Our clinics keep asking for one X-ray room that takes the ordinary pictures, standing and lying, and also a 3D cone-beam scan of a patient standing on their own legs. I'd like us to build it: a ceiling-hung tube head, an upright detector and a patient table, working as one system. Each room is ordered by a single clinic, about 60 a year in all.

The room is 5 by 4.5 m, with the ceiling at 2,908 mm and 230 V single phase. Generator and workstation stand elsewhere. Patients weigh up to 200 kg and will stand or lie wherever they like. They need something to hold at the sides and an arm rest overhead, each good for 300 N. The 3D scan uses the 432 mm square panel we already buy, 1.6 to 2.0 m from the source. It must show a region at least 240 mm across, with a full turn in 35 s. Any step up stays under 250 mm, and the standing place must roll aside. Tube and upright detector must line up from 400 to 1,600 mm. The table goes from 650 mm or lower to at least 800 mm, with the source 1 m above the image at every height. Its top slides by hand, 350 mm each way lengthwise and 100 mm across, then holds against 250 N. It takes an ISO 4090 cassette, 460 x 460 x 15 mm. The beam limiter carries 2 kg of filters. No single broken part may drop the head. IEC 60601-1 applies, and the lot stays under 1,000 kg.

Aim for 95,000 euros a room without generator, and 100,000 euros of tooling in all. We're a sheet-metal and machining shop. There's no money for hardened moulds, and our deburring drum takes parts up to 300 mm; longer edges get brushed by hand.

---

## What the patient and the ceiling ask

The patient is 2,000 N. Sitting at the end of a top 2,000 mm long and slid out 444 mm, he is 1,444 mm from the pedestal's middle: 2,000 x 1.444 = 2.9 kN m.

I estimate the head at 60 kg, centred 0.35 m from its column: 206 N m, in any direction as it swivels.

With the table at 800 mm and the cassette about 90 mm under its surface, the source must reach 1,710 mm. It must also go down to 400 mm, so the stroke is at least 1,310 mm.

## Turn the patient, not the machine

| Choice | Taken | Alternative at the brief's limits | Why it loses |
|---|---|---|---|
| 3D scan | patient turns, tube and detector stand still | arm swings both round the patient | at 2.0 m it sweeps a 3 m circle; with 1 m for the table, 0.5 m of room is left |
| Column | five nested tubes, 645 mm at most | three tubes | 1,310/2 + 240 overlap = 895 mm; only 864 mm lies between the top fixing and the source |
| Table lift | scissor | two lifting columns | they must guide 2.9 kN m themselves; the scissor's supports stand 605 to 819 mm apart |
| Upright detector | counterweight | motor alone | the motor would always hold the 37 kg that the steel block (80 x 140 x 420 mm) balances |

Four tubes of 680 mm would meet the brief. With the fifth, tubes of at most 645 mm give 1,560 mm of stroke, at the price of one more joint with play.

## One track section for ceiling, bridge and table

The tooling budget decides this: one 50 x 85 mm extrusion serves all three places, so one die replaces three. It is aluminium, because the same section in steel weighs 2.9 times as much. The C shape holds each wheel from below and above. That matters because the column travels 564 mm past the outer face of the rear ceiling rail, which unloads the far wheels. Twelve straps with 24 M10 anchors hang the rails.

A fixed toothed belt drives each travel; a rack 3 m long would have to be aligned with the rail over its whole length.

## Keeping the column stiff

Rollers 16 mm in diameter run on both flanks of three steel bars, at two levels 140 or 160 mm apart in the last tube. In one direction a single bar takes the whole moment: 206/0.16 = 1,290 N on a roller. The roller overlaps the bar by 5 mm, so the line pressure is 0.418 x √(1,290 x 210,000/(5 x 8)) = 1,090 MPa. Aluminium or mild steel would dent, so the bars are 42CrMo4, hardened to 52 HRC and ground. Eccentric spigots set out the play.

An estimated 780 N hangs on a 4 mm rope of 9 kN; a second one, slightly longer and with ends of its own, takes over if it breaks. A spring balancer carries 550 N of the weight.

## What each axis needs and gets

| Axis | Needs | Drive gives | Load path |
|---|---|---|---|
| Bridge | 230 kg x 0.5 m/s² + 1 % rolling = 138 N | 300 N | four captive wheels |
| Carriage | 170 kg, likewise = 102 N | 300 N | four captive wheels |
| Column | 230 N; 780 N without balancer | 1,600 N | rollers at 1,090 MPa |
| Swivel | 60 x 0.35² x 0.5 = 4 N m, plus hose drag | 67 N m | reducer bearing, 206 N m: confirm with supplier |
| Tilt | collimator 8.5 kg at 0.25 m, filters 2 kg at 0.36 m: 28 N m | 67 N m | same unit |
| Detector | 300 N on the arm rest | 590 N | two chains of 9 kN |
| Turntable | about 3 N m to start 200 kg, plus seal drag | 80 N m | bearing, 173 kN static |
| Table | patient 2,000 N, moving table under 2,000 N (estimate) | 4,000 N at the bottom | scissor |

## A turntable that lets go

The stack is bed top 113, spacer 4, bearing 35, gear ring 46 and platter 12: a 210 mm step, 212 with the mat. The motor hangs under the bed, off the axis, and drives the ring 6:1. A disc spring of 3.5 kN presses a bronze sleeve in the pinion. It slips at 3,500 x 0.15 x (17.5 + 13.4) mm = 16 N m, or 97 N m at the platter. The back rest's edges pass the walls by 122 mm, so an arm isn't trapped.

## A table that stays level

At the lowest height the lift moves 2.46 mm for each millimetre of ram, so a 10 kN ram gives about 4,000 N. A patient on the edge of the top, 500 mm off centre, puts 2,000 x 500/480 x 0.82 = 1.7 kN m between the scissor's sides. A 100 x 60 x 4 mm box section joins them and twists 0.35°.

The top floats on rollers in the same track and on edge rails. Magnet locks work in pairs: 2 x 1,000 N x 0.15 = 300 N.

## Pieces, materials and processes

| Family | Material | Process at 60 a year | What it asks of the shape |
|---|---|---|---|
| Rails, column tubes, stand, booth walls | 6063-T6 | extruded, sawn, drilled | constant section, with enough metal where the ends are tapped |
| Frames, trucks, table tracks | S235 | laser, press brake | one 6 mm plate, one 8 mm bend radius |
| Scissor arms | S355 | laser | flat, 10 mm |
| Pedestal covers | DC01, 1.5 mm | laser, press brake | two halves, lapped |
| Head's arm | A356 | sand-cast, milled | draft; stock on seats |
| Swivel and tilt housings | 6061-T6 | turned | round |
| Gears | C45 | turned, hobbed | round blanks |
| Head, arm and stand-cap covers | ABS | injection, aluminium tools | 0.6° draft, notches at 3° |
| Five large covers | ABS | vacuum-formed | 2° draft, 3 mm |
| Pedal, elbows, small handles | PA12 | powder-sintered | no tool |

The tooling budget also sends the five large covers to forming; moulds of that size would eat it. Trays, base and beams are too long for the drum and are brushed.

Bought: tube, collimator, panels, servo gearmotors, reducers, ram, slewing bearing, carbon table top and back rest.

## Leads

Energy chains with 100 mm bend radius feed the carriage. A 54 mm hose takes the high-voltage leads past the column to the head; a steel plate on the tube's clamp rings takes its pull. The column cable pays off a spring reel. Stop buttons share one loop that cuts the drives' 48 V.

## Assembly and service

Rails go up first. The suspension, built with its column and head, rolls in from one end before the ties close the track. Stand, booth and table follow, then cables and calibration. For service the carriage hood drops down the column without unplugging leads.

## Check against the brief

| Target | Verdict |
|---|---|
| Room 5 x 4.5 m | met: about 4.1 x 3.8 m swept, hose included |
| 230 V single phase | not shown: the mains current of all supplies has to be summed |
| 200 kg standing | to be confirmed with the castors' supplier: each is specified for 300 kg with 75 mm wheels, for the whole patient and half of the booth's estimated 160 kg (200 + 80 = 280 kg). Castors rated 150 would fail toward the plinth's corners: 300 mm off the middle each way, about 175 kg come on one; on the platter's rim 140. A taller castor must raise the step by less than 38 mm |
| 200 kg lying | not shown: 4,000 N at the bottom leaves next to nothing for friction. Sum that with the patient at the top's end, then take a stronger ram or stop the lift at 650 mm, where this one gives 4,800 N |
| Arm rest 300 N | met downward: 300 x 635/1,022 mm³ = 186 MPa at its outermost point, S355. Missed sideways: 300 x 635/25 = 7.6 kN on the socket's M6 screw, which yields at 7.4 kN in class 8.8; it needs a thicker pin |
| Side rails 300 N | not shown: 92 MPa at mid-length, but the sintered elbow and its M5 screw have to be worked out with the load at the top |
| 3D region 240 mm | met: 266 mm at 1.6 m |
| Source distance 1.6 to 2.0 m | met: the bridge's travel gives 0.79 to 3.13 m |
| Turn in 35 s | met: 30 s at 12°/s |
| Step 250 mm | met: 212 mm |
| Rolls aside | met, on four castors; the scan must be recalibrated afterwards |
| Line up 400 to 1,600 mm | met: tube 340 to 1,900, detector 350 to 1,765 |
| Table 650 to 800 mm | met: 550 to 900 |
| Source 1 m above image | met: 1,814 mm needed at the top, 1,900 reached |
| Top slides 350 and 100 mm | met: 444 and 120 |
| Holds 250 N | to be tested: 300 N calculated |
| ISO 4090 cassette | met: nest 461 x 461 mm, with 16.5 mm of height for the cassette |
| Filters 2 kg | to be confirmed with the collimator's supplier; the tilt drive has margin |
| No single part drops the head | missed: either rope may break, but a sheared drum pin or gear leaves 230 N unbalanced; the drum needs its own catch before release. Its tripping speed, its stopping distance and its place in the hoist frame have to be worked out, for 230 N x 50 mm = 11.5 N m and the shock. Below the ropes, the swivel unit, arm, tilt unit and rear yoke each hold the head alone: they need a second load path, or the buyer must be asked whether a proven safety factor will do |
| IEC 60601-1 | to be tested |
| Under 1,000 kg | to be weighed: 870 kg estimated |
| Cost, tooling | not costed: quotes have to be summed against both targets before release; the shared track, formed covers and sintered small parts serve them |

Two trade-offs remain. The top rolls 0.6° or more under a 200 kg patient on its edge. And with the cassette 86 mm down, a 1 m exposure covers only 432 x 0.814 = 352 mm of a patient 100 mm above the top.

Not in the model yet: the drum's catch, the second load paths and the arm rest's thicker pin.

design.py (build123d, millimetres) builds the pieces and their assembly, and ends with product, the parts list, where each made piece names the folder of its shop programs. Its other words: bodies: what moves as one, the first standing still; joins: how the copies of a body hold; joints: a tree, each at 0 in the pose drawn; stops: copies that meet at the end of a range; loops: pins that close a linkage; couples: gears, screws, belts and cables; cables: drawn only; order: each copy with the way it comes from, and how far; show: about six seconds of the product at work; stands: false if it is held, hung or bolted down; mounted: what a wall, door or bench holds; along: threaded on before the wire is fixed; carries: the load of its use; yearly: how many are made in a year; spec: the ratings, loads, sizes and flows of such a product; drives: what moves each axis; tools: tool points with their payload; unit: two parts of one bought reducer or screw. Part 1 of 9:

FILE: design.py
"""Cone-beam X-ray room: ceiling suspension with tube head, detector stand, turntable booth and lifting table."""

import math
from functools import cache

from build123d import *


# ---- Room: the origin lies on the floor under the turntable axis
CEILING = 2908
COLUMN_X, COLUMN_Y = 1130, 250
FOCUS_Z = 1100
STAND_X = -755
TABLE_X, TABLE_Y = 1140, 1220

# ---- Track rail, one extrusion for ceiling, bridge and table, and what runs in it
RAIL_W, RAIL_H, RAIL_WEB, RAIL_FLOOR = 50, 85, 7, 8
ROLLER_D, ROLLER_REACH, ROLLER_PLAY = 52, 45, 0.4
ROLLER_Z = RAIL_FLOOR + ROLLER_D / 2
LOCK_LEAD = 13  # from the screw of a magnet lock to its lead
STRIP_W, STRIP_T = 40, 2
CHEEK = RAIL_WEB + STRIP_T + ROLLER_REACH  # from a rail's back to the plate that carries its rollers
RAIL_PORTS = ((8, 71), (42, 71))
BUFFER_D, BUFFER_H, BUFFER_U = 30, 20, 27
PLATE, PLATE_R = 6, 8  # steel plate of the frames, and its bend radius
BEND = PLATE + PLATE_R

# ---- Ceiling rails and bridge
CEILING_L, CEILING_SPAN, CEILING_X, CEILING_Y = 3090, 1470, 1110, 615
STRAP_T, STRAP_X, STRAP_HOLES = 8, range(-1425, 1426, 570), (-20, 70)  # straps that hang the rails, shimmed level under the ceiling
CEILING_Z = CEILING - STRAP_T - RAIL_H
TIE_T, TIE_H, TIE_LIP = 4, 88, 30
BRIDGE_L, BRIDGE_SPAN, BRIDGE_Y, BRIDGE_Z = 2720, 580, 680, 2720
BRIDGE_TOP = BRIDGE_Z + RAIL_H
SLOT_X = BRIDGE_SPAN / 2 - RAIL_W / 2
TRUCK_BASE, TRUCK_BOLTS = 660, (32, 62)
FRONT_BOX, REAR_BOX, BOX_H, BOX_LAP, SKIN = 180, 120, 92, 28, 1.5
DRIVE_Z, DRIVE_FACE, DRIVE_T = 44, 23, 4  # axis height, gearbox face and sheet of a belt drive bracket
DRIVE_FEET = [(x, y) for x in (-45, 45) for y in (42, 72)]
PULLEY_D, BELT_W, BELT_T = 37, 15, 3.4  # HTD 5M, 24 teeth
IDLER_D, IDLER_X = 40, 42.5  # two idlers wrap the belt half round the pulley
BELT_Z = DRIVE_Z + (IDLER_D + BELT_T) / 2
ANCHOR_L, ANCHOR_GRIP, TAKE_UP = 50, 30, 12
CROSS_BOLTS = (-10, 150)
CHAIN_D, CHAIN_R, CHAIN_SIDE, CHAIN_EAR = 50, 100, 36, 44  # energy chains, lying on their sides: size, bend radius, place of the fixed run in the tray, end bracket
TRAY_W, TRAY_H, TRAY_FLOOR, TRAY_LIP, TRAY_SLOTS = 2 * (CHAIN_R + CHAIN_SIDE) + 2, 60, 6, 20, 150
CEILING_TRAY_L, CEILING_TRAY_IN, BRIDGE_TRAY_L = 1450, 90, 1280  # each tray is two like lengths, end to end
TRAY_HOLES, TRAY_EARTH, CEILING_TRAY_T = (-560, 0, 560), 1050, 2
INLET_X, INLET_Z, INLET_L, INLET_D, INLET_H, INLET_EAR = -800, 45, 110, 100, 56, 18  # terminal box on the ceiling tray's wall, where no chain comes
INLET_WAYS, INLET_BOND, INLET_SCREWS = (-72, -26), (-49, 15), (-35, 35)  # mains and signal; the lead that earths the rail; screws into the tray
TRAY_BOLTS = [s * BRIDGE_TRAY_L / 2 + x for s in (-1, 1) for x in TRAY_HOLES]
CHAIN_Z = TRAY_FLOOR + SKIN + 28
CHAIN_ARM_T, CHAIN_ARM_Y, CHAIN_ARM_BOLTS = 4, -120, (-190, -210)

# ---- Gearmotors: one output face on all of them
FACE_PCD, FACE_PILOT, OUT_D, OUT_SHOULDER, OUT_HUB, KEY_W, KEY_TO = 52, 40, 14, 11, 24, 5, 9.3  # DIN 6885 key 5 x 5
TRAVEL_MOTOR_L, HOIST_MOTOR_L, SIDE_SOCKET_Z = 190, 210, -160

# ---- Carriage, from the column axis at the underside of its deck
DECK_Z, DECK_FRONT, DECK_REAR = 2706, -690, 170
DECK_CHEEK = BRIDGE_SPAN / 2 - CHEEK
DECK_ROLLERS, Y_DRIVE_AT = (-440, 80), -190
HOIST_W, HOIST_H, HOIST_FRONT, HOIST_REAR = 220, 132, -200, 110
HOIST_BOLTS = [(x, y) for x in (-150, 150) for y in (-175, -45, 85)]
ROPE_R, ROPE_D, DRUM_Z, DRUM_ENDS, SHAFT_D, PIN_D = 50, 4, -68, (-80, 60), 20, 8
ROPE_PITCH, ROPE_ENDS, HOIST_TURNS, BALANCER_TURNS = 4.2, (-70, -32, 32), 4.5, 4.75  # two turns stay on the drum at each end of the stroke
HOIST_MODULE, HOIST_WHEEL, HOIST_PINION = 2, 59, 27
HOIST_MOTOR_Y = -ROPE_R - HOIST_MODULE * (HOIST_WHEEL + HOIST_PINION) / 2
DRUM_PIN, WHEEL_X, WHEEL_PIN = 69, 123, 30
UNIT_BOLTS, UNIT_H, UNIT_LOCK = 71, 23, 19.5  # flange bearing unit KFL004
REEL_Y, REEL_Z, REEL_R, REEL_ENDS, REEL_PITCH, REEL_TURNS = 73, -63, 48, (-19, 47), 8.4, 3.5  # spring reel of the column cable, behind the rope drum
REEL_BOLTS, REEL_FOOT_T = [(-58, REEL_Y + y) for y in (-12, 12)], 4
BALANCER_AT, BALANCER_D, BALANCER_Z, BALANCER_BOLTS = (0, -390), 230, -135, (80, 150)
SUPPLY_48_AT, SUPPLY_24_AT, CONTACTOR_AT = (-150, -520), (150, -560), (-160, -290)
DECK_BOARDS = ((150, -340), (0, -620))
HOOD_W, HOOD_FRONT, HOOD_REAR, HOOD_BOTTOM, HOOD_CORNER, HOOD_BEVEL, HOOD_NOSE = 580, -835, 205, -281, 65, 40, 60
HOOD_POSTS = [(x, y) for x in (-200, 200) for y in (-670, 60)]
HOSE_D, HOSE_AT = 54, (192, 147)
HOOD_NOTCH = (-150, 35, -110)
SHELL, DRAFT = 3, 2  # wall and draft of the formed covers
LEAN = math.tan(math.radians(0.6))  # draft of the moulded covers
NOTCH_LEAN, NOTCH_OUT, COVE_R = math.tan(math.radians(3)), 40, 2  # lean of their notches' edges, reach of the steel that forms these, and radius of their inside corners

# ---- Telescopic column
TUBES = ((190, 32), (162, 30), (134, 28), (106, 24), (78, 18))  # across flats, corner cut
TUBE_L, TUBE_STEP, TUBE_WALL, TUBE_END, COLLAR_T = 645, 14, 4, 1929, 4  # each tube is a step shorter than the one round it
TUBE_PAD, PAD_HALF = 2, 22  # the wall is thicker where studs screw into it
STAGE_UP, STAGE_DOWN, LAST_DROP = 200, 190, 6
STAGE = STAGE_UP + COLLAR_T
BAR_W, BAR_H, BAR_L, GUIDE_D, GUIDE_SIDES = 11.5, 8, 600, 16, (0, 180, 270)
BAR_STOCK, BAR_HRC = 0.25, 52  # the guide bars are hardened, and this much is ground off each running face
GUIDE_LOW, GUIDE_HIGH, GUIDE_SHIFT = STAGE + STAGE_DOWN + GUIDE_D / 2, TUBE_L - 4 * TUBE_STEP - 21, 20
GUIDE_LEVELS = {0: (GUIDE_LOW, GUIDE_HIGH - GUIDE_SHIFT), 180: (GUIDE_LOW + GUIDE_SHIFT, GUIDE_HIGH), 270: (GUIDE_LOW, GUIDE_HIGH)}  # staggered, so that a key reaches each screw through the opposite wall
SYNC_D, SYNC_X, SYNC_Z, SYNC_ANCHOR, SYNC_DOWN = 20, -4, 150, 12, 10  # pulleys and anchors of the wires that share out the stroke
GUIDE_U, GUIDE_THROW = (BAR_W + GUIDE_D) / 2 + 0.03, 0.5  # each roller is turned on its eccentric spigot against a gauge bar, then clamped from inside its tube
GUIDE_SEAT, GUIDE_SPIGOT, GUIDE_FOOT, GUIDE_KEY_WAY = 6.5, 3.2, 14, 10  # reamed seat, length of the spigot, its shoulder, and the hole that its screw comes in by
SAFETY_X = 24  # the safety rope passes the load cell and ends in the swivel cup

# ---- Swivel and tilt unit, from the seat of its strain wave reducer
JOINT_D, JOINT_OUT, JOINT_BODY, JOINT_SHIELD, JOINT_L = 116, 21, 66, 76, 136
JOINT_PCD, OUTPUT_PCD, INPUT_PCD, TIE_PCD, BRAKE_PCD = 102, 57, 35.5, 101, 64
INPUT_END, STACK_Z, STACK_H, STATOR_D, ROTOR_BORE = -33.5, -41, 13, 85, 51
BRAKE_Z, BRAKE_H, BRAKE_FLAT, ENCODER_PCD, PLUG_R = -78, 32, 4, 44, 25

# ---- Arm, from the swivel output, and tube head, from the focus
ARM_Z = TUBE_END - 4 * STAGE - LAST_DROP - JOINT_L - JOINT_OUT
ARM_X, ARM_T, ARM_WALL = 240, 18, 14
TILT_Z = FOCUS_Z - ARM_Z
TUBE_D, SADDLE_Z, SADDLE_T, SADDLE_PAD, SADDLE_EAR, SADDLE_BOLT, YOKE_T = 160, 78, 20, 102.5, 94, 25, 12
UPRIGHT_Y = SADDLE_PAD + YOKE_T + JOINT_OUT + JOINT_L - COLUMN_Y
ARM_BOX_W, ARM_BOX_FRONT, ARM_BOX_SEAM, ARM_BOX_REAR, ARM_BOX_TOP = 170, -125, 22.5, 300, 262
ARM_BOX_CHIN, ARM_BOX_KNEES = 22, (48, 78)  # below the tilt unit the front steps back from the corners of the turned collimator
ARM_WAY_X, ARM_WAY_Z, ARM_WAY_L, POST_WAY, POST_WAY_END = -70, -1, 77, 31, 17  # closed ends of the cover's notches for the arm and the hose post
ARM_COVER_BOLTS = [(ARM_X + x, y) for y in (-38, 83) for x in (-30, 30)]
SHELF_X, SHELF_TOP, SHELF_BOLTS, POST_Y, POST_H = -25, 249, (42, 70), 120, 105
ARM_BOARDS = ((190, 70), (190, 165))
HEAD_W, HEAD_D, HEAD_L, HEAD_CUT, CAP_H, CAP_BEVEL = 240, 236, 390, 25, 64, 40
STOP_Y, GLAND_Y = -62, 22
NECK_W, NECK_H, CONSOLE_Y = 60, 100, -222
NECK_BOLTS = [(x, z) for x in (-20, 20) for z in (-40, 40)]
HEAD_BOLTS = [(x, z) for x in (-25, 25) for z in (-102, 102)]
CONSOLE_W, CONSOLE_H, CONSOLE_D, CONSOLE_T = 212, 330, 36, 5
CONSOLE_BOLTS = [(x, z) for x in (-75, 75) for z in (-143, 143)]
SCREEN_W, SCREEN_H = 194, 250  # 9.7 inch display, 148 x 197
LOOP_W, LOOP_H, LOOP_R, LOOP_D, LOOP_BOLT = 258, 388, 55, 22, 22
PATCH_Z = LOOP_H / 2 - LOOP_R - 15
PORT_X, PORT_PCD, PORT_D = -100, 116, 132  # port flange of the tube maker
BEAM_SLOPE = 0.31  # the cone that reaches the corners of a 432 mm panel at 1 m
FLANGE_L, FLANGE_NECK, SWIVEL_GROOVE, GROOVE_R, COLLIMATOR_BOSS = 49, 50, 31, 46.5, 70
SWIVEL_RING, SWIVEL_RING_R, SWIVEL_BOLTS = (22, 40), 61, (45, 135, 225, 315)  # the collimator is screwed fast to a ring that a circlip keeps on the flange
CIRCLIP_T, CIRCLIP_GROOVE, CIRCLIP_SLOT, CIRCLIP_B, CIRCLIP_LUG, CIRCLIP_GAP = 3, 96.5, 3.15, 9, 9.6, 9.8  # DIN 471 100 x 3
COLLIMATOR_LEAD, GLAND_PLATE_T = (-60, 50), 3
COLLIMATOR_CORNER, COLLIMATOR_REAR_CORNER = 12, 50  # the rear corners swing past the column as the collimator turns
LEAD_LOOP, LEAD_U, LEAD_OUT = 90, 32, 13  # the collimator's lead rolls in a U round its boss: degrees, width, and distance from its back
SWIVEL_SCREW = 90 + math.degrees(math.atan(3 / GROOVE_R) + math.asin(2.75 / math.hypot(3, GROOVE_R)))  # its screws meet the stop screw at 90 degrees each way

# ---- Detector stand, from the middle of its column on the floor
MAST_X, MAST_Y, MAST_WALL, MAST_TOP, FOOT_T, CAP_TOP = 190, 180, 5, 2075, 40, 2198
CAP_WAY_W, CAP_WAY_H = 146, 109  # notch in the back of the column's cap
MAST_PORTS = [(x, y) for x in (-83, 26) for y in (-45, 45)]
TRACK_X, TRACK_Y, SLED_X, SLED_ROLLER = 62, 57, 113, 264
MAST_MOUTH, SLED_SHIM, SLED_PLAY = 42, 1, 0.1  # each roller of the sled stands on 0 to 2 mm of shims, chosen to suit its column
CHAIN_BAR, CHAIN_BAR_Z, CHAIN_BAR_BOLTS, ADJUSTER_L, ADJUSTER_UP = (30, 25), 100, (-8, 8), 50, 12  # the sled hangs on two bolts that share its weight between the chains
FOOT_X, FOOT_Y, FOOT_AT = 280, 400, 30
FOOT_ANCHORS = [(FOOT_AT + x, y) for x in (-105, 105) for y in (-165, 165)]
SHEAVE_X, SHEAVE_Z, ROPE_Y, CROWN_Y = TRACK_X - ROPE_R, 2138, 12, 79.5
WORM_X, WORM_Z, WORM_FACE, WORM_SLIDE = -144, 2120, -15, 2
LINK_PITCH, LINK_H, LINK_W, ANCHOR_EYE, LIFT_TEETH, DRIVE_TEETH = 9.525, 8.2, 13, 29, 33, (13, 21)  # roller chain 06B-1 and its sprockets
WORM_BOLTS = (1995, 2025)
WEIGHT_X, WEIGHT_Z, WEIGHT_SIZE, SHOE_T = -29, 760, (80, 140, 420), 10
STRIP_POSTS, STRIP_SCREW, CLEAT_T = (80, 1988), 15, 8
PACK_W, PACK_LOW, PACK_STEP, PACK_THIN, PACK_DEEP = 156, 1300, 1795, 70, 135
DUCT_X, DUCT_Y, DUCT_WALL, SOCKET_PLATE_T, SOCKET_PLATE_BOLTS = -71, 35, 3, 2, [(y, z) for y in (-16, 16) for z in (200, 225)]
SHELF_Z, SOCKET_X, MAST_INLETS, DUCT_MOUTH, DUCT_MOUTH_Z = 170, -115, (0, 32, -32), 50, 292  # mains, signal and fibre sockets face down under a cover, and their leads rise into the duct
SOCKET_COVER, SOCKET_COVER_BOLTS = (100, 40, 335), [(y, z) for y in (-62, 62) for z in (190, 310)]  # width, depth and top
MAST_LEADS, PACK_LEAD, BUCKY_LEAD = (1925, 1890), (-130, 20), (150, -262)  # cable ways
PACK_POSTS = ((45, 1490, PACK_THIN), (-45, 1900, PACK_DEEP))
STAND_STOP_Z, STAND_KEYS, STAND_SUPPLY_Z, STAND_BOARD_AT = 1520, (1450, 1385), 1670, (0, 1395)
BUCKY_W, BUCKY_H, BUCKY_D, BUCKY_T = 545, 575, 95, 5
PANEL, PANEL_BOLT, PANEL_T, CHAMBER_T, GRID_T = 500, 240, 30, 12, 3  # 432 mm square image
PANEL_HOLE = 5.8  # M5, ISO 273 coarse
GRID_W, GRID_L, GRID_RAIL_H, GRID_SLOT, GRID_Z = 465, 532, 8, (46, 54), BUCKY_T + PANEL_T + CHAMBER_T
GRID_SLOT_D, GRID_SLOT_ENDS = 40, [(-BUCKY_W / 2 - 8, s * (GRID_W / 2 - 12)) for s in (-1, 1)]
SLED_BOLTS = [(y, z) for y in (-12, 12) for z in (-200, 200)]
BUCKY_POSTS = [(y, z) for y in (-200, 200) for z in (-262, 262)]
BOW_Y, BOW_Z, BOW_L, BOW_OUT, BOW_D = -225, 25, 290, 75, 20
GRIP_Y, GRIP_Z, GRIP_D, GRIP_RISE, GRIP_OUT, GRIP_R = 120, 180, 25, 630, 510, 125
GRIP_BOLTS, GRIP_WALL, GRIP_PIN = [(y, z) for z in (60, 160) for y in (-12, 12)], 3, 40

# ---- Booth
PLINTH_X, PLINTH_Y, PLINTH_LOW, PLINTH_TOP, PLINTH_R = 830, 910, 45, 210, 60
BED_Z, BED_T, TREAD_T = 105, 8, 6
BED_TOP = BED_Z + BED_T
CASTOR_X, CASTOR_Y, PEDAL_Z, PEDAL_TILT = 335, 375, 180, 55
SLEW_Z, SLEW_H, SLEW_INNER, SLEW_OUTER = 117, 35, 184, 270  # crossed roller bearing 160 x 295 x 35
RING_MODULE, RING_TEETH, RING_PINION, RING_W, RING_FACE = 3, 108, 18, 25, 23  # widths of pinion and ring
SLEW_BORE, SLEW_D, SLEW_PILOT, SLEW_DOWELS = 160, 295, 4, [(0, -72), (0, 72)]
DOWEL_SLOT_W, DOWEL_SLOT_L = 8.04, 10  # the second dowel only keeps the spacer from turning
PLATTER_BORE = 9.98  # press fit of the pin that turns the encoder
COUPLING_Z, COUPLING_D, HUB_H, TONGUE_W, TONGUE_H = 165, 25, 10, 6, 4  # Oldham coupling of the platter's encoder
RING_Z = SLEW_Z + SLEW_H
PINION_Y = RING_MODULE * (RING_TEETH + RING_PINION) / 2
PLATTER_R, PLATTER_T, HALO_R, SEAL_W = 255, 12, 275, 6
REST_X, REST_W, REST_T, REST_BOLTS, ANGLE = -105, 380, 30, (-130, 0, 130), 40  # its edges pass the walls with room for an arm, 120
WALL_W, WALL_Y, WALL_END, WALL_CROWN, WALL_TOP = 380, 355, 45, 68, 2222
WALL_PORT = (170, 23)
LINER_ROOM, DRUM_ROOM = 4, 1.5  # over the acrylic liner, which grows more than its wall, and under the drum's trimmed rim
HAND_X, HAND_D, HAND_WALL, HAND_KNEE, HAND_LEAN, HAND_SLANT = 255, 28, 2, 1370, 30, 70
ELBOW_H = 77
BEAM_Z, BEAM_T, DRUM_TOP, DISC_Z, DISC_T = 2150, 3, 2255, 2138, 6
BOOTH_SUPPLY_AT, BOOTH_BOARD_AT = (-320, 0), (310, 0)
EYES, EYE_Z = (-32, -17, -2), 2205

# ---- Table, from the middle of its pedestal on the floor
BASE_T, LIFT_Z, LIFT_UP, LIFT_DOWN = 8, 495, 230, 120
PIVOT_X, PIVOT_H, TRACK_IN, SCISSOR_L, SCISSOR_T = -400, 50, 240, 860, 10
SLOT_ROOF, SLOT_END, SHOE_R, TRACK_FOOT = 50, 70, 6, 65  # a track's slot is closed by a deep roof, because the patient lifts the low blocks
TRACK_BOLTS = [(x, TRACK_IN + 28) for x in (-420, -350, 0, 180, 250, 320, 390, 460)]
LOW_PIVOT, HIGH_PIVOT = BASE_T + PIVOT_H, LIFT_Z - PLATE - PIVOT_H
SCISSOR_ANGLE = math.degrees(math.asin((HIGH_PIVOT - LOW_PIVOT) / SCISSOR_L))
LUG, RAM_X, LUG_D = (686, 72), 20, 40
RAM_PIN_D, RAM_PIN_L = 12, 80
TORQUE_TUBE, TORQUE_TUBE_AT, VENT_D = (100, 60, 4), 320, 5
SLEEVES = ((1040, 700, BASE_T, 330), (1080, 740, 127, 410), (1120, 780, 217, LIFT_Z + SKIN))  # length, width, bottom, top
SLEEVE_BOLTS, SLEEVE_R, SLEEVE_IN = (-380, 0, 380), 12, 20
CORNER_LEG, CORNER_CAP, CORNER_SEAM, STOP_BEZEL = 28, 40, 1, (62, 60, 6)  # strips on the upper cover's corners, each with a short cap; raised plate round the stop button
CORNER_LOW, CORNER_HIGH = SLEEVES[2][2] + 1, SLEEVES[2][3] - 2 * SKIN - CORNER_CAP
PAD_LEVELS, PAD_PLAY, SENSE_T, SENSE_DROP = (160, 392), 0.75, 12, 8  # glides low inside and high outside the middle cover; safety edges
SHOE_L, SHOE_H, SHOE_W, SHAFT_END = 50, 32, 10, TRACK_IN + 8.3  # slide blocks of the scissor
HANGER_Y, BUSH_D, PEDAL_LEAD = 310, 24, (425, 32)
CROSS_L, CROSS_X, CROSS_BASE, CROSS_BOLT, FLOAT_Y, FLOAT_X = 720, 545, 388, 280, -35, 20
TOP_L, TOP_W, TOP_Z, EDGE_H, BOARD_T, TOP_BASE = 2000, 760, 600, 70, 8, 1020
CORE_T, CORE_W = 16, 610  # the top is thicker between its edges
EDGE_WALL, EDGE_W, EDGE_LIP, EDGE_BUFFER, STOP_T = 5, 48, 11, 25, 8  # steel plates close the rails of the top and carry its buffers
EDGE_PORTS = ((11, 63.7), (5.5, 5.5), (42.5, 5.5))  # three screws round the buffer
FRAME_Y = TOP_W / 2 - EDGE_WALL - STRIP_T - ROLLER_REACH
FRAME_Z = TOP_Z + EDGE_WALL + ROLLER_PLAY + ROLLER_D / 2
EAR_BOLTS, FRAME_T = (425, 452), 8
BLOCK_L, BLOCK_IN, BLOCK_OUT, BLOCK_LIP, TABLE_STOP = 830, 494, 575, 465, (538, 535)
TRAY_X, BOX_W, BOX_L, BOX_FRONT, GUIDE_Y, GUIDE_X, GUIDE_H, TRAY_TRAVEL = 88, 524, 540, -390, 200, 150, 24, 205  # the detector lies on the middle of the top's float
NEST_T, NEST_BOLTS, NEST_Y, DRAWER_OUT, DRAWER_T = 5, (100, 228), 241, 480, 3
DRAWER_Z, DRAWER_FRONT, HANDLE_Z, BOX_H_SIDE = 47, (2, -44, 28), -14, 75  # the cassette lies as high as the top's edge rails let it: 86 under the surface
TABLE_CHAMBER_T, TABLE_CHAMBER_W, TABLE_RAIL_H, RUNNER_X = 6, 512, 5, 245
CATCH_Z = DRAWER_Z + DRAWER_T + NEST_T / 2
TAPE_AT, TAPE_HOOK = (-400, 300), (-100, 20)  # draw-wire sensor of the table detector
GUIDE_BOLTS = range(-360, 361, 180)
TABLE_SUPPLY_AT, TABLE_BOARD_AT, JUNCTION_Y = (-230, 100), (-230, -110), -140
LIFT_WAYS = {"left locks": (-400, JUNCTION_Y), "right locks": (100, JUNCTION_Y), "stop": (100, JUNCTION_Y - 25), "box": (100, 120), "sensor": (-400, 120)}  # sealed, and clear of the lug shaft
LIFT_LEAD = 5

# ---- Circuit boards and cable ways
WAY, SMALL_WAY = 20.5, 12
DECK_EARTH, MAST_EARTH, BED_EARTH, TABLE_EARTH, MAINS_CLIP = (-195, -380), (10, 1840), (-275, 135), (-275, -35), (100, -55)
BOARD_L, BOARD_W, BOARD_HOLES, STANDOFF = 100, 70, (90, 60), 10

X, Y, Z = Vector(1, 0, 0), Vector(0, 1, 0), Vector(0, 0, 1)
CUT, COMMON = Mode.SUBTRACT, Mode.INTERSECT
BOTH = (-1, 1)
PITCH = {3: 0.5, 4: 0.7, 5: 0.8, 6: 1, 8: 1.25, 10: 1.5, 12: 1.75, 16: 2, 20: 2.5}
CLEAR = {3: 3.4, 4: 4.5, 5: 5.5, 6: 6.6, 8: 9, 10: 11, 12: 12.5}
FRONT = Plane((0, 0, 0), X, -Y)  # sketch x, z; grows toward -y
SIDE = Plane.YZ  # sketch y, z; grows toward +x


# ======== Features ========
def sin(degrees):
    return math.sin(math.radians(degrees))


def cos(degrees):
    return math.cos(math.radians(degrees))


def on(at, way=Z, across=None):
    """A place whose z points along way."""
    return Location(Plane(at, x_dir=across, z_dir=way))


def circle_of(pcd, count, z=0, start=0):
    return [(pcd / 2 * cos(start + 360 * k / count), pcd / 2 * sin(start + 360 * k / count), z) for k in range(count)]


def corners(length, width, z=0, at=(0, 0)):
    return [(at[0] + i * length / 2, at[1] + j * width / 2, z) for i in BOTH for j in BOTH]


def placed(place, points):
    return [(place * Pos(p)).position for p in points]


def outline(points, plane=Plane.XY):
    """A sketch through points (u, v) or (u, v, corner radius)."""
    with BuildSketch(plane) as shape:
        with BuildLine():
            Polyline([p[:2] for p in points], close=True)
        make_face()
        for u, v, radius in (p for p in points if len(p) > 2 and p[2]):
            fillet(shape.vertices().sort_by_distance((u, v, 0))[0], radius)
    return shape.sketch


def prism(points, plane, start, end, mode=Mode.ADD):
    extrude(outline(points, plane.offset(start)), amount=end - start, dir=plane.z_dir, mode=mode)


def oblong(u0, u1, v0, v1, radius=0):
    return [(u0, v0, radius), (u1, v0, radius), (u1, v1, radius), (u0, v1, radius)]


def octagon(width, depth, cut, radius=0):
    a, b = width / 2, depth / 2
    return [(u, v, radius) for u, v in ((a, cut - b), (a, b - cut), (a - cut, b), (cut - a, b), (-a, b - cut), (-a, cut - b), (cut - a, -b), (a - cut, -b))]


def block(x0, x1, y0, y1, z0, z1, mode=Mode.ADD):
    with Locations(((x0 + x1) / 2, (y0 + y1) / 2, (z0 + z1) / 2)):
        Box(abs(x1 - x0), abs(y1 - y0), abs(z1 - z0), mode=mode)


def rods(d, points, way, length, mode=Mode.ADD):
    with Locations([on(p, way) for p in points]):
        Cylinder(d / 2, length, align=(Align.CENTER, Align.CENTER, Align.MIN), mode=mode)


def disc(d, z0, z1, mode=Mode.ADD):
    rods(d, [(0, 0, min(z0, z1))], Z, abs(z1 - z0), mode)


def drill(d, points, way, depth):
    rods(d, points, way, depth, CUT)


def slot(width, a, b, plane, start, end):
    with BuildSketch(plane.offset(start)) as shape:
        SlotCenterPoint(((a[0] + b[0]) / 2, (a[1] + b[1]) / 2), b, width)
    extrude(shape.sketch, amount=end - start, mode=CUT)


def spun(profile):
    """The solid that a profile of (radius, z) sweeps about z."""
    return Solid.revolve(outline(profile, FRONT).face(), 360, Axis.Z)


def turned(profile, mode=Mode.ADD):
    revolve(outline(profile, FRONT), Axis.Z, mode=mode)


def bore(profile, points, way):
    tool = spun(profile)
    with Locations([on(p, way) for p in points]):
        add(tool, mode=CUT)


def tap(d, points, way, depth):
    """Blind threads, with the core hole and its point below them."""
    core, floor = round(d - PITCH[d], 1) / 2, depth + 3 * PITCH[d]
    bore([(0, 0), (d / 2, 0), (d / 2, depth), (core, depth), (core, floor), (0, floor + 0.6 * core)], points, way)


def countersink(d, points, way, depth):
    head, hole = 1.12 * d + 0.1, CLEAR[d] / 2
    bore([(0, 0), (head, 0), (hole, head - hole), (hole, depth), (0, depth)], points, way)


def flange(a, b, out, up, height, t=PLATE, r=PLATE_R):
    """A square bend and its leg. The bend begins on the line a to b of the inside face, and the leg ends height above that face."""
    a, b = Vector(a), Vector(b)
    with BuildSketch(Plane(a, out, out.cross(up))) as section:
        with BuildLine():
            CenterArc((0, r), r, -90, 90)
            CenterArc((0, r), r + t, -90, 90)
            Line((0, 0), (0, -t))
            Polyline((r, r), (r, height), (r + t, height), (r + t, r))
        make_face()
    extrude(section.sketch, amount=(b - a).length, dir=(b - a).normalized())


def hexagon(flats, z0, z1, mode=Mode.ADD):
    with BuildSketch(Plane.XY.offset(z0)) as shape:
        RegularPolygon(flats / 2, 6, major_radius=False)
    extrude(shape.sketch, amount=z1 - z0, mode=mode)


def keyed_bore(z0, z1):
    disc(OUT_D, z0, z1, CUT)
    block(0, KEY_TO, -KEY_W / 2, KEY_W / 2, z0, z1, CUT)


def teeth(module, count, z0, z1):
    """Cuts involute gaps, 20 degrees with a twentieth of the module as backlash, in a blank; a tooth lies on x."""
    pitch, root, tip = module * count / 2, module * (count / 2 - 1.25), module * (count / 2 + 1) + 0.3
    base, involute = pitch * cos(20), lambda angle: math.tan(angle) - angle
    half = lambda r: (math.pi / 2 + 0.05) / count - involute(math.radians(20)) + involute(math.acos(min(base / r, 1)))
    start = max(base, root)
    flank = [(r * math.cos(half(r)), r * math.sin(half(r))) for r in (start + (tip - start) * (k / 5) ** 1.5 for k in range(6))]
    foot = (root * math.cos(half(start)), root * math.sin(half(start)))
    with BuildSketch() as gap:
        with BuildLine():
            Spline(flank)
            if start > root:
                Line(foot, flank[0])
            Line(foot, (foot[0], 0))
            Line(flank[-1], (tip + 1, 0))
            mirror(about=Plane.XZ)
        make_face()
    with BuildSketch(Plane.XY.offset(z0)) as gaps:
        with PolarLocations(0, count, start_angle=180 / count):
            add(gap.sketch)
    extrude(gaps.sketch, amount=z1 - z0, mode=CUT)


def rounded(core, radius):
    """A convex core grown by radius all round: the outside, or the inside, of a formed cover."""
    with BuildPart() as body:
        add(core)
        offset(amount=radius, kind=Kind.ARC)
    return body.part


def coved(room, seam):
    """The inside of a moulded cover, with all corners rounded but those in the plane of its seam."""
    with BuildPart() as body:
        add(room)
        sides = {}
        for face in body.faces():
            for edge in face.edges():
                sides.setdefault(edge, []).append(face.normal_at(edge @ 0.5))
        fillet([edge for edge, (a, b) in sides.items() if a.get_angle(b) > 5 and abs(seam.to_local_coords(edge @ 0.5).Z) > 1], COVE_R)
    return body.part


def face_holes(at, way, depth):
    """Pilot and screw holes for a gearmotor."""
    drill(FACE_PILOT + 0.2, [at], way, depth)
    drill(CLEAR[5], face_bolts(at, way), way, depth)


def face_bolts(at, way):
    return [(on(at, way) * Pos(p)).position for p in circle_of(FACE_PCD, 4, start=45)]


# ======== Standard parts ========
def key_socket(flats, top, depth):
    with BuildSketch(Plane.XY.offset(top)) as socket:
        RegularPolygon(flats / 2, 6, major_radius=False)
    extrude(socket.sketch, amount=-depth, mode=CUT)


@cache
def make_cap_screw(d, length):
    """ISO 4762."""
    head, flats = {3: (5.5, 2.5), 4: (7, 3), 5: (8.5, 4), 6: (10, 5), 8: (13, 6), 10: (16, 8)}[d]
    with BuildPart() as screw:
        turned([(0, -length), (d / 2, -length), (d / 2, 0), (head / 2, 0), (head / 2, d), (0, d)])
        key_socket(flats, d, d / 2)
    return screw.part


@cache
def make_button_screw(d, length):
    """ISO 7380."""
    head, flats = {3: (5.7, 2), 4: (7.6, 2.5), 5: (9.5, 3), 6: (10.5, 4), 8: (14, 5)}[d]
    with BuildPart() as screw:
        turned([(0, -length), (d / 2, -length), (d / 2, 0), (head / 2, 0), (head / 2, 0.15 * d), (0.45 * d, 0.55 * d), (0, 0.55 * d)])
        key_socket(flats, 0.55 * d, 0.3 * d)
    return screw.part


@cache
def make_sunk_screw(d, length):
    """ISO 10642."""
    with BuildPart() as screw:
        turned([(0, -length), (d / 2, -length), (d / 2, -0.62 * d), (1.12 * d, 0), (0, 0)])
        key_socket({4: 2.5, 5: 3, 6: 4, 8: 5}[d], 0, 0.35 * d)
    return screw.part


@cache
def make_tapping_screw(d, length):
    with BuildPart() as screw:
        turned([(0, -length), (d / 2, d - length), (d / 2, 0), (0.95 * d, 0), (0.95 * d, 0.4 * d), (0.6 * d, 0.7 * d), (0, 0.7 * d)])
    return screw.part


@cache
def make_nut(d, flats, height):
    with BuildPart() as nut:
        with BuildSketch():
            RegularPolygon(flats / 2, 6, major_radius=False)
            Circle(d / 2, mode=CUT)
        extrude(amount=height)
    return nut.part


@cache
def make_lock_nut():
    """ISO 7040, M10."""
    with BuildPart() as nut:
        hexagon(16, 0, 8.4)
        turned([(0, 8.4), (7.5, 8.4), (7.5, 11.4, 1.2), (0, 11.4)])
        disc(10, 0, 11.4, CUT)
    return nut.part


@cache
def make_ring(inner, outer, height, z=0):
    """Washers, spacers and bearing rings."""
    with BuildPart() as ring:
        disc(outer, z, z + height)
        if inner:
            disc(inner, z, z + height, CUT)
    return ring.part


@cache
def make_floor_anchor(plate):
    with BuildPart() as anchor:
        add(Pos(0, 0, 2) * make_nut(10, 16, 8.4))
        disc(20, 0, 2)
        disc(10, -plate, 14)
    return anchor.part


@cache
def make_grommet(hole, shank, lead=0):
    """An open one, or one that seals on its lead."""
    with BuildPart() as grommet:
        r, bore, squeeze = hole / 2, lead / 2 or 0.39 * hole, 0.6 if lead else 0.04
        turned([(bore, -shank), (r - 0.4, -shank), (r + squeeze, 1 - shank), (r + squeeze, 0), (r + 2, 0), (r + 2, 1.5), (bore, 1.5)])
    return grommet.part


@cache
def make_slot_nut():
    with BuildPart() as nut:
        block(-11, 11, -8, 8, -7, 0)
        disc(8, -7, 0, CUT)
    return nut.part


@cache
def make_standoff():
    """Hexagon standoff M3, male and female."""
    with BuildPart() as post:
        with BuildSketch():
            RegularPolygon(2.75, 6, major_radius=False)
        extrude(amount=STANDOFF)
        disc(3, -5, 0)
        disc(3, STANDOFF - 6, STANDOFF, CUT)
    return post.part


@cache
def make_roller():
    """Combined track roller: a sealed radial roller with a side roller in its nose, on an M12 stud."""
    with BuildPart() as roller:
        r = ROLLER_D / 2
        turned([(0, -20), (6, -20), (6, 0), (11, 0), (11, 16), (r - 1.5, 16), (r, 17.5), (r, 40.5), (r - 1.5, 42), (12, 42), (12, ROLLER_REACH - 0.1), (0, ROLLER_REACH - 0.1)])
    return roller.part


@cache
def make_stud_roller(d, near, far):
    """Needle cam follower on an M6 stud."""
    with BuildPart() as roller:
        turned([(0, -6), (3, -6), (3, 0), (5, 0), (5, near), (d / 2, near), (d / 2, far), (0, far)])
        key_socket(3, far, 2.5)
    return roller.part


@cache
def make_guide_roller(near, far):
    """Needle roller on an eccentric spigot. A key sets it at any angle, and a screw M4 draws its shoulder tight: 3 kN, which holds 6 N m of rocking."""
    r = GUIDE_SEAT / 2 - 0.01
    with BuildPart() as roller:
        turned([(0, -GUIDE_SPIGOT), (r - 0.3, -GUIDE_SPIGOT), (r, 0.3 - GUIDE_SPIGOT), (r, 0), (GUIDE_FOOT / 2, 0), (GUIDE_FOOT / 2, near), (0, near)])
        rods(GUIDE_D, [(GUIDE_THROW, 0, near)], Z, far - near)
        disc(4, -GUIDE_SPIGOT, 3.5, CUT)
        key_socket(3, far, 2.5)
    return roller.part


@cache
def make_magnet(height):
    """Permanent-magnet lock that a 24 V coil releases."""
    with BuildPart() as magnet:
        disc(38, 0, height)
        turned([(8, height - 0.5), (15, height - 0.5), (15, height), (8, height)], CUT)
        disc(6, 0, 13, CUT)
    return magnet.part


def bar_lock_bolts(z=0):
    return [(s * 40, 0, z) for s in BOTH]


@cache
def make_bar_lock():
    """Permanent-magnet lock with narrow poles, which a strip of 2 mm can close; a 24 V coil releases it."""
    with BuildPart() as magnet:
        block(-60, 60, -18, 18, 0, ROLLER_REACH)
        for y in (-13, -5, 5, 13):
            block(-56, 56, y - 2.5, y + 2.5, ROLLER_REACH - 0.5, ROLLER_REACH, CUT)
        drill(6, bar_lock_bolts(), Z, 13)
    return magnet.part


@cache
def make_buffer():
    with BuildPart() as buffer:
        turned([(0, -4), (3, -4), (3, 0), (BUFFER_D / 2, 0), (BUFFER_D / 2, BUFFER_H, 3), (0, BUFFER_H)])
    return buffer.part


def motor_face():
    disc(FACE_PILOT, 0, 3)
    disc(17.1, -20, 3, CUT)
    drill(5, circle_of(FACE_PCD, 4, start=45), -Z, 12)


@cache
def make_gearmotor(length, sideways=False):
    """60 mm servo with planetary gearbox, brake, absolute encoder and drive in one case; its keyed M12 sockets, for power and bus, stand on its end or its side."""
    with BuildPart() as case:
        turned([(0, 0), (29, 0), (30, -1), (30, -58), (0, -58)])
        prism(octagon(60, 60, 3), Plane.XY, -72, -58)
        prism(octagon(60, 60, 8), Plane.XY, 48 - length, -72)
        prism(oblong(-30, 30, -30, 30, 5), Plane.XY, 12 - length, 48 - length)
        if sideways:
            rods(14, [(30, y, SIDE_SOCKET_Z) for y in (-13, 13)], X, 12)
        else:
            rods(14, [(x, 0, -length) for x in (-13, 13)], Z, 12)
        motor_face()
    return case.part


@cache
def make_worm_gearmotor():
    """60 mm servo with brake, absolute encoder and drive, on a size 030 worm gearbox."""
    with BuildPart() as case:
        prism(oblong(-40, 40, -40, 57, 8), Plane.XY, -58, 0)
        bed = Plane((0, 30, -31), Y, X)
        prism(octagon(60, 60, 3), bed, -54, -40)
        prism(octagon(60, 60, 8), bed, -130, -54)
        prism(oblong(-30, 30, -30, 30, 5), bed, -166, -130)
        rods(14, [(-178, 30 + y, -31) for y in (-13, 13)], X, 12)
        motor_face()
    return case.part


@cache
def make_output_shaft():
    with BuildPart() as shaft:
        end = OUT_SHOULDER + OUT_HUB - 0.5
        turned([(0, -19.9), (8.5, -19.9), (8.5, OUT_SHOULDER), (OUT_D / 2, OUT_SHOULDER), (OUT_D / 2, end - 0.5), (OUT_D / 2 - 0.5, end), (0, end)])
        block(4, KEY_TO - 0.3, -KEY_W / 2, KEY_W / 2, OUT_SHOULDER + 2, end - 2)
        disc(5, end - 14, end, CUT)
    return shaft.part


@cache
def make_pulley(d, count):
    """HTD 5M pulley; the flanges of its idlers guide the belt."""
    with BuildPart() as pulley:
        disc(d, 0, OUT_HUB)
        drill(3.2, circle_of(d - 1.2, count, start=180 / count), Z, OUT_HUB)
        keyed_bore(0, OUT_HUB)
    return pulley.part


def pitch_circle(count):
    return LINK_PITCH / sin(180 / count)


def sprocket_teeth(count, z):
    """A ring of teeth for chain 06B-1, round its seat."""
    disc(pitch_circle(count) + 4.5, z - 2.6, z + 2.6)
    drill(6.5, circle_of(pitch_circle(count), count, z - 2.6), Z, 5.2)


@cache
def make_small_sprocket():
    with BuildPart() as sprocket:
        disc(pitch_circle(DRIVE_TEETH[0]) - LINK_H, 0, OUT_HUB)
        sprocket_teeth(DRIVE_TEETH[0], OUT_HUB - LINK_W / 2)
        keyed_bore(0, OUT_HUB)
    return sprocket.part


@cache
def make_large_sprocket():
    seat = pitch_circle(DRIVE_TEETH[1]) - LINK_H
    with BuildPart() as sprocket:
        disc(seat, 0, OUT_HUB)
        sprocket_teeth(DRIVE_TEETH[1], LINK_W / 2)
        disc(SHAFT_D, 0, OUT_HUB, CUT)
        drill(PIN_D, [(0, -seat / 2, SPROCKET_PIN)], Y, seat)
    return sprocket.part


@cache
def make_belt_idler():
    """Flanged back idler on an M10 stud."""
    with BuildPart() as idler:
        r, middle, half = IDLER_D / 2, DRIVE_FACE - DRIVE_T, BELT_W / 2 + 1
        turned([(0, -14), (5, -14), (5, 0), (10, 0), (10, middle - half - 1), (r + 2, middle - half - 1), (r + 2, middle - half), (r, middle - half),
                (r, middle + half), (r + 2, middle + half), (r + 2, middle + half + 1), (0, middle + half + 1)])
        key_socket(5, middle + half + 1, 4)
    return idler.part


@cache
def make_earth_stud():
    """Earthing screw M5 with its toothed washer and ring lug."""
    with BuildPart() as screw:
        turned([(0, -7), (2.5, -7), (2.5, 0), (5.5, 0), (5.5, 2), (4.5, 2), (4.5, 5.5, 1), (0, 5.5)])
        key_socket(3, 5.5, 2.5)
    return screw.part


@cache
def make_cable_clamp():
    with BuildPart() as clamp:
        prism(oblong(-19, 8, 0, 15, 2), SIDE, -6, 6)
        drill(7.6, [(-6, 0, 9)], X, 12)
        drill(CLEAR[5], [(0, -13, 0)], Z, 15)
    return clamp.part


@cache
def make_belt_anchor():
    """Belt end clamp; its screw tensions the belt."""
    with BuildPart() as anchor:
        block(-8, 8, -13, 13, 0, ANCHOR_L)
        block(-BELT_T / 2, BELT_T / 2, -BELT_W / 2, BELT_W / 2, ANCHOR_L - ANCHOR_GRIP, ANCHOR_L, CUT)
        disc(8, 0, 16, CUT)
    return anchor.part


@cache
def make_flange_unit():
    with BuildPart() as housing:
        with BuildSketch():
            Circle(27.5)
            SlotCenterToCenter(UNIT_BOLTS, 20)
        extrude(amount=8)
        disc(52, 8, 16)
        disc(28.1, 0, 16, CUT)
        drill(CLEAR[8], unit_bolts(), Z, 8)
    return housing.part


@cache
def make_bearing_insert():
    with BuildPart() as insert:
        turned([(SHAFT_D / 2, 1), (14, 1), (14, UNIT_H), (SHAFT_D / 2, UNIT_H)])
        drill(4, [(0, 15, UNIT_LOCK)], -Y, 7)
    return insert.part


def unit_bolts(z=0):
    return [(s * UNIT_BOLTS / 2, 0, z) for s in BOTH]


SUPPLIES = {48: (215, 115, 50), 24: (160, 97, 30)}


def supply_bolts(volts, at=(0, 0), z=0):
    length, width, _ = SUPPLIES[volts]
    return [(at[0] + s * (width / 2 - 15), at[1] + s * (length / 2 + 8), z) for s in BOTH]


@cache
def make_supply(volts):
    length, width, height = SUPPLIES[volts]
    with BuildPart() as case:
        block(-width / 2, width / 2, -length / 2, length / 2, 0, height)
        block(-width / 2, width / 2, -length / 2 - 15, length / 2 + 15, 0, 2)
        block(-width / 2 + 30, width / 2 - 30, length / 2, length / 2 + 12, 2, 16)  # covered terminals
        for k in range(-3, 4):
            block(-width / 3, width / 3, 16 * k - 3, 16 * k + 3, height - 1, height, CUT)
        drill(CLEAR[4], supply_bolts(volts), Z, 2)
    return case.part


def contactor_bolts(at=(0, 0), z=0):
    return [(at[0], at[1] + s * 38, z) for s in BOTH]


@cache
def make_contactor():
    with BuildPart() as case:
        block(-22, 22, -45, 45, 0, 4)
        block(-22, 22, -29, 29, 4, 45)
        block(-22, 22, -16, 16, 45, 62)
        drill(CLEAR[4], contactor_bolts(), Z, 4)
    return case.part


@cache
def make_junction_box():
    with BuildPart() as case:
        block(-25, 25, -45, 45, 0, 4)
        prism(oblong(-25, 25, -30, 30, 4), Plane.XY, 4, 26)
        drill(CLEAR[4], contactor_bolts(), Z, 4)
    return case.part


@cache
def make_stop_body(d=22):
    """Body and contacts of a panel button, for a hole 0.5 larger."""
    with BuildPart() as body:
        turned([(0, -16), (d / 2, -16), (d / 2, 0), (d / 2 + 3.75, 0), (d / 2 + 3.75, d / 2), (0, d / 2)] if d == 22 else [(0, -26), (d / 2, -26), (d / 2, 0), (d / 2 + 2, 0), (d / 2 + 1, 2), (0, 3)])
        if d == 22:
            block(-7, 7, -7, 7, -45, -16)
    return body.part


@cache
def make_stop_head():
    with BuildPart() as head:
        turned([(0, 11), (10, 11), (10, 19), (20, 22), (20, 33, 5), (0, 36)])
    return head.part


@cache
def make_gland():
    """Conduit gland M63 for a corrugated hose NW48."""
    with BuildPart() as gland:
        turned([(24, -12), (31.5, -12), (31.5, 0), (37, 0), (37, 10), (34, 12), (34, 42, 4), (HOSE_D / 2 + 1, 42), (HOSE_D / 2 + 1, 4), (24, 4)])
    return gland.part


@cache
def make_inlet():
    """Keyed panel socket M20."""
    with BuildPart() as socket:
        turned([(0, -16), (10, -16), (10, 0), (13, 0), (13, 4), (10, 4), (10, 16), (8, 16), (8, 5), (0, 5)])
        block(6.5, 8.5, -1, 1, 5, 16)
    return socket.part


@cache
def make_lead_gland():
    """Cable gland M20, with its seal closed on the lead."""
    with BuildPart() as gland:
        hexagon(24, 0, 6)
        hexagon(24, 9, 18)
        turned([(0, -7), (10, -7), (10, 18), (11.5, 18), (11.5, 24, 4), (0, 24)])
        disc(11, -7, 24, CUT)
    return gland.part


def board_bolts(at=(0, 0), z=0):
    return corners(*BOARD_HOLES, z, at)


def bare_board():
    with BuildPart() as board:
        with BuildSketch():
            RectangleRounded(BOARD_L, BOARD_W, 3)
        extrude(amount=1.6)
        drill(3.2, board_bolts(), Z, 1.6)
    return board.part


@cache
def make_node_board():
    """CAN node of each machine: reads keys and sensors, switches locks and lamps, and passes the stop loop on."""
    return bare_board()


@cache
def make_driver_board():
    """Three-phase driver of a swivel or tilt unit, with its brake switch."""
    return bare_board()


# ======== Ceiling rails and bridge ========
def track_rail(length):
    """C-shaped track with a slot for M8 nuts in its head; its back lies on y = 0."""
    roof, mid = RAIL_FLOOR + ROLLER_D + ROLLER_PLAY, RAIL_W / 2
    groove = [(4.25, RAIL_H), (4.25, RAIL_H - 4), (8.5, RAIL_H - 4), (8.5, RAIL_H - 12), (5, RAIL_H - 12), (5, RAIL_H - 18, 2)]
    prism([(4, 0), (RAIL_W, 0, 2), (RAIL_W, 14, 1), (RAIL_W - 6, 14, 1), (RAIL_W - 6, RAIL_FLOOR, 1), (RAIL_WEB, RAIL_FLOOR, 1), (RAIL_WEB, roof, 1), (RAIL_W, roof, 1), (RAIL_W, RAIL_H, 1),
           *[(mid + u, *rest) for u, *rest in groove], *[(mid - u, *rest) for u, *rest in groove[::-1]], (0, RAIL_H, 1), (0, 4)], SIDE, -length / 2, length / 2)
    for end in BOTH:
        tap(6, [(end * length / 2, u, v) for u, v in RAIL_PORTS], X * -end, 16)


@cache
def make_ceiling_rail():
    with BuildPart() as rail:
        track_rail(CEILING_L)
        drill(5, [(TRAY_EARTH, 0, 55)], Y, RAIL_WEB)
    return rail.part

@cache
def make_ceiling_strap():
    with BuildPart() as strap:
        prism(oblong(-20, 20, STRAP_HOLES[0] - 14, STRAP_HOLES[1] + 14, 5), Plane.XY, 0, STRAP_T)
        drill(CLEAR[10], [(0, y, 0) for y in STRAP_HOLES], Z, STRAP_T)
        countersink(8, [(0, RAIL_W / 2, STRAP_T)], -Z, STRAP_T)
    return strap.part


def box_bolts(end):
    return [(end * (BRIDGE_L / 2 - BOX_LAP / 2), 0, v) for v in (22, 46)]


@cache
def make_bridge_rail():
    with BuildPart() as rail:
        track_rail(BRIDGE_L)
        drill(5, [(x, 0, 55) for x in (*TRAY_BOLTS, -TRAY_EARTH)] + box_bolts(-1) + box_bolts(1), Y, RAIL_WEB)
    return rail.part


def brake_strip(length):
    with BuildPart() as strip:
        Box(length, STRIP_T, STRIP_W, align=(Align.CENTER, Align.MIN, Align.CENTER))
    return strip.part


@cache
def make_ceiling_strip():
    return brake_strip(CEILING_L - 10)


@cache
def make_bridge_strip():
    return brake_strip(BRIDGE_L - 10)


def end_holes(span, belt_z, depth):
    """Holes of a plate on x = 0 that closes a pair of rails: their screws, their buffers and the belt's screw."""
    drill(CLEAR[6], end_bolts(span), X, depth)
    drill(6, end_buffers(span), X, depth)
    drill(CLEAR[8], [(0, 0, belt_z)], X, depth)


def end_bolts(span, x=0):
    return [(x, s * (span / 2 - u), v) for s in BOTH for u, v in RAIL_PORTS]


def end_buffers(span):
    return [(0, s * (span / 2 - BUFFER_U), ROLLER_Z) for s in BOTH]


X_BELT_Z = BRIDGE_TOP + PLATE + BELT_Z - CEILING_Z
Y_BELT_Z = DECK_Z + PLATE + BELT_Z - BRIDGE_Z


@cache
def make_end_tie():
    half, low, bend = CEILING_SPAN / 2, RAIL_H - TIE_H, 2 * TIE_T
    with BuildPart() as tie:
        block(0, TIE_T, -half, half, low + bend, RAIL_H - bend)
        for s in BOTH:
            block(0, TIE_T, s * (half - 62), s * half, low, RAIL_H)
            flange((0, s * half, low), (0, s * half, RAIL_H), Y * s, -X, TIE_LIP - 5, TIE_T, TIE_T)
        for z, way in ((low + bend, -Z), (RAIL_H - bend, Z)):
            flange((0, 70 - half, z), (0, half - 70, z), way, -X, TIE_LIP, TIE_T, TIE_T)
        end_holes(CEILING_SPAN, X_BELT_Z, TIE_T)
    return tie.part


def truck_bolts(z=0):
    return [(s * SLOT_X, y, z) for s in BOTH for y in TRUCK_BOLTS]


TRUCK_AXLE = CEILING_Z + ROLLER_Z - BRIDGE_TOP


@cache
def make_truck():
    half = TRUCK_BASE / 2 + 25
    with BuildPart() as truck:
        prism([(-half, BEND), (half, BEND), (half, 80, 10), (-half, 80, 10)], Plane.XY, 0, PLATE)
        flange((-half, BEND, PLATE), (half, BEND, PLATE), -Y, Z, 62)
        drill(CLEAR[12], [(s * TRUCK_BASE / 2, 0, TRUCK_AXLE) for s in BOTH], Y, PLATE)
        drill(CLEAR[6], [(x, 0, TRUCK_AXLE) for x in (0, LOCK_LEAD)], Y, PLATE)
        drill(CLEAR[8], truck_bolts(), Z, PLATE)
    return truck.part


def cross_bolts(z=0):
    return [(s * SLOT_X, y, z) for s in BOTH for y in CROSS_BOLTS]


@cache
def make_cross_plate():
    half = BRIDGE_SPAN / 2 - 5
    with BuildPart() as plate:
        block(-half, half, -35, 235, 0, PLATE)
        flange((-half, -35, PLATE), (half, -35, PLATE), -Y, Z, 30)
        drill(CLEAR[8], cross_bolts(), Z, PLATE)
        drill(6, [(x, y, 0) for x, y in DRIVE_FEET], Z, PLATE)
        for s in BOTH:
            prism(oblong(s * 90, s * 215, 10, 190, 20), Plane.XY, 0, PLATE, CUT)
    return plate.part


@cache
def make_drive_bracket():
    near = DRIVE_FACE - DRIVE_T
    with BuildPart() as bracket:
        prism([(-58, near + 2 * DRIVE_T), (58, near + 2 * DRIVE_T), (58, 85, 6), (-58, 85, 6)], Plane.XY, 0, DRIVE_T)
        flange((-58, near + 2 * DRIVE_T, DRIVE_T), (58, near + 2 * DRIVE_T, DRIVE_T), -Y, Z, 72, DRIVE_T, DRIVE_T)
        face_holes((0, near, DRIVE_Z), Y, DRIVE_T)
        drill(10.5, [(s * IDLER_X, near, DRIVE_Z) for s in BOTH], Y, DRIVE_T)
        drill(CLEAR[6], [(x, y, 0) for x, y in DRIVE_FEET], Z, DRIVE_T)
    return bracket.part


@cache
def make_bridge_end():
    with BuildPart() as plate:
        prism(oblong(2 - BRIDGE_SPAN / 2, BRIDGE_SPAN / 2 - 2, 2, RAIL_H, 3), SIDE, 0, 10)
        end_holes(BRIDGE_SPAN, Y_BELT_Z, 10)
    return plate.part


def bridge_box(length):
    """End cover: a tray, open above, whose sides lap the rails."""
    half, floor = BRIDGE_SPAN / 2, -0.5
    with BuildPart() as box:
        block(0, length - 2 * SKIN, SKIN - half, half - SKIN, floor - SKIN, floor)
        flange((length - 2 * SKIN, 2 * SKIN - half, floor), (length - 2 * SKIN, half - 2 * SKIN, floor), X, Z, BOX_H - SKIN, SKIN, SKIN)
        for s in BOTH:
            flange((0, s * (half - SKIN), floor), (length - 3 * SKIN, s * (half - SKIN), floor), Y * s, Z, BOX_H - SKIN, SKIN, SKIN)
            block(-BOX_LAP, length, s * half, s * (half + SKIN), 4, BOX_H - 2)
            drill(CLEAR[5], [(-BOX_LAP / 2, s * half, v) for _, _, v in box_bolts(1)], Y * s, SKIN)
        prism(oblong(-20, 70, -55, 55, 10), Plane.XY, floor - SKIN, floor, CUT)  # way to the belt's tension screw
    return box.part


@cache
def make_front_box():
    return bridge_box(FRONT_BOX)


@cache
def make_rear_box():
    return bridge_box(REAR_BOX)


@cache
def make_chain_end():
    """End bracket of an energy chain, with a strain relief for each lead; the chain leaves along x."""
    with BuildPart() as end:
        block(-20, 20, -32, 32, -28, 28)
        block(-20, 20, -CHAIN_EAR, 0, -2, 28)
        drill(CHAIN_D + 1, [(-20, 0, 0)], X, 40)
        drill(5, chain_feet(-28), Z, 10)
        drill(5, chain_ears(), Y, 10)
    return end.part


def chain_feet(z, x=0, y=0):
    return [(x, y + s * 26, z) for s in BOTH]


def chain_ears(out=0):
    return [(s * 11, -CHAIN_EAR - out, 14) for s in BOTH]


CEILING_CHAIN_X, BRIDGE_CHAIN_X = -SLOT_X, -40  # fixed ends, along their trays, near the middle of the travel


def chain_tray(length, height, fixed, t=SKIN):
    """Trough of an energy chain: a high wall on y = 0, a slotted floor and a low lip."""
    a, floor, count = length / 2 - 0.5, TRAY_FLOOR + SKIN, length // TRAY_SLOTS - 1
    block(-a, a, 2 * t - TRAY_W, -2 * t, floor - t, floor)
    flange((-a, -2 * t, floor), (a, -2 * t, floor), Y, Z, height, t, t)
    flange((-a, 2 * t - TRAY_W, floor), (a, 2 * t - TRAY_W, floor), -Y, Z, TRAY_LIP, t, t)
    with BuildSketch(Plane.XY.offset(floor - t)) as slots:
        with Locations((0, -TRAY_W / 2)):
            with GridLocations(TRAY_SLOTS, 0, count, 1):
                SlotOverall(TRAY_W - 54, 30, rotation=90)
    extrude(slots.sketch, amount=t, mode=CUT)
    drill(CLEAR[5], chain_feet(floor - t, fixed + length / 2, -CHAIN_SIDE), Z, t)
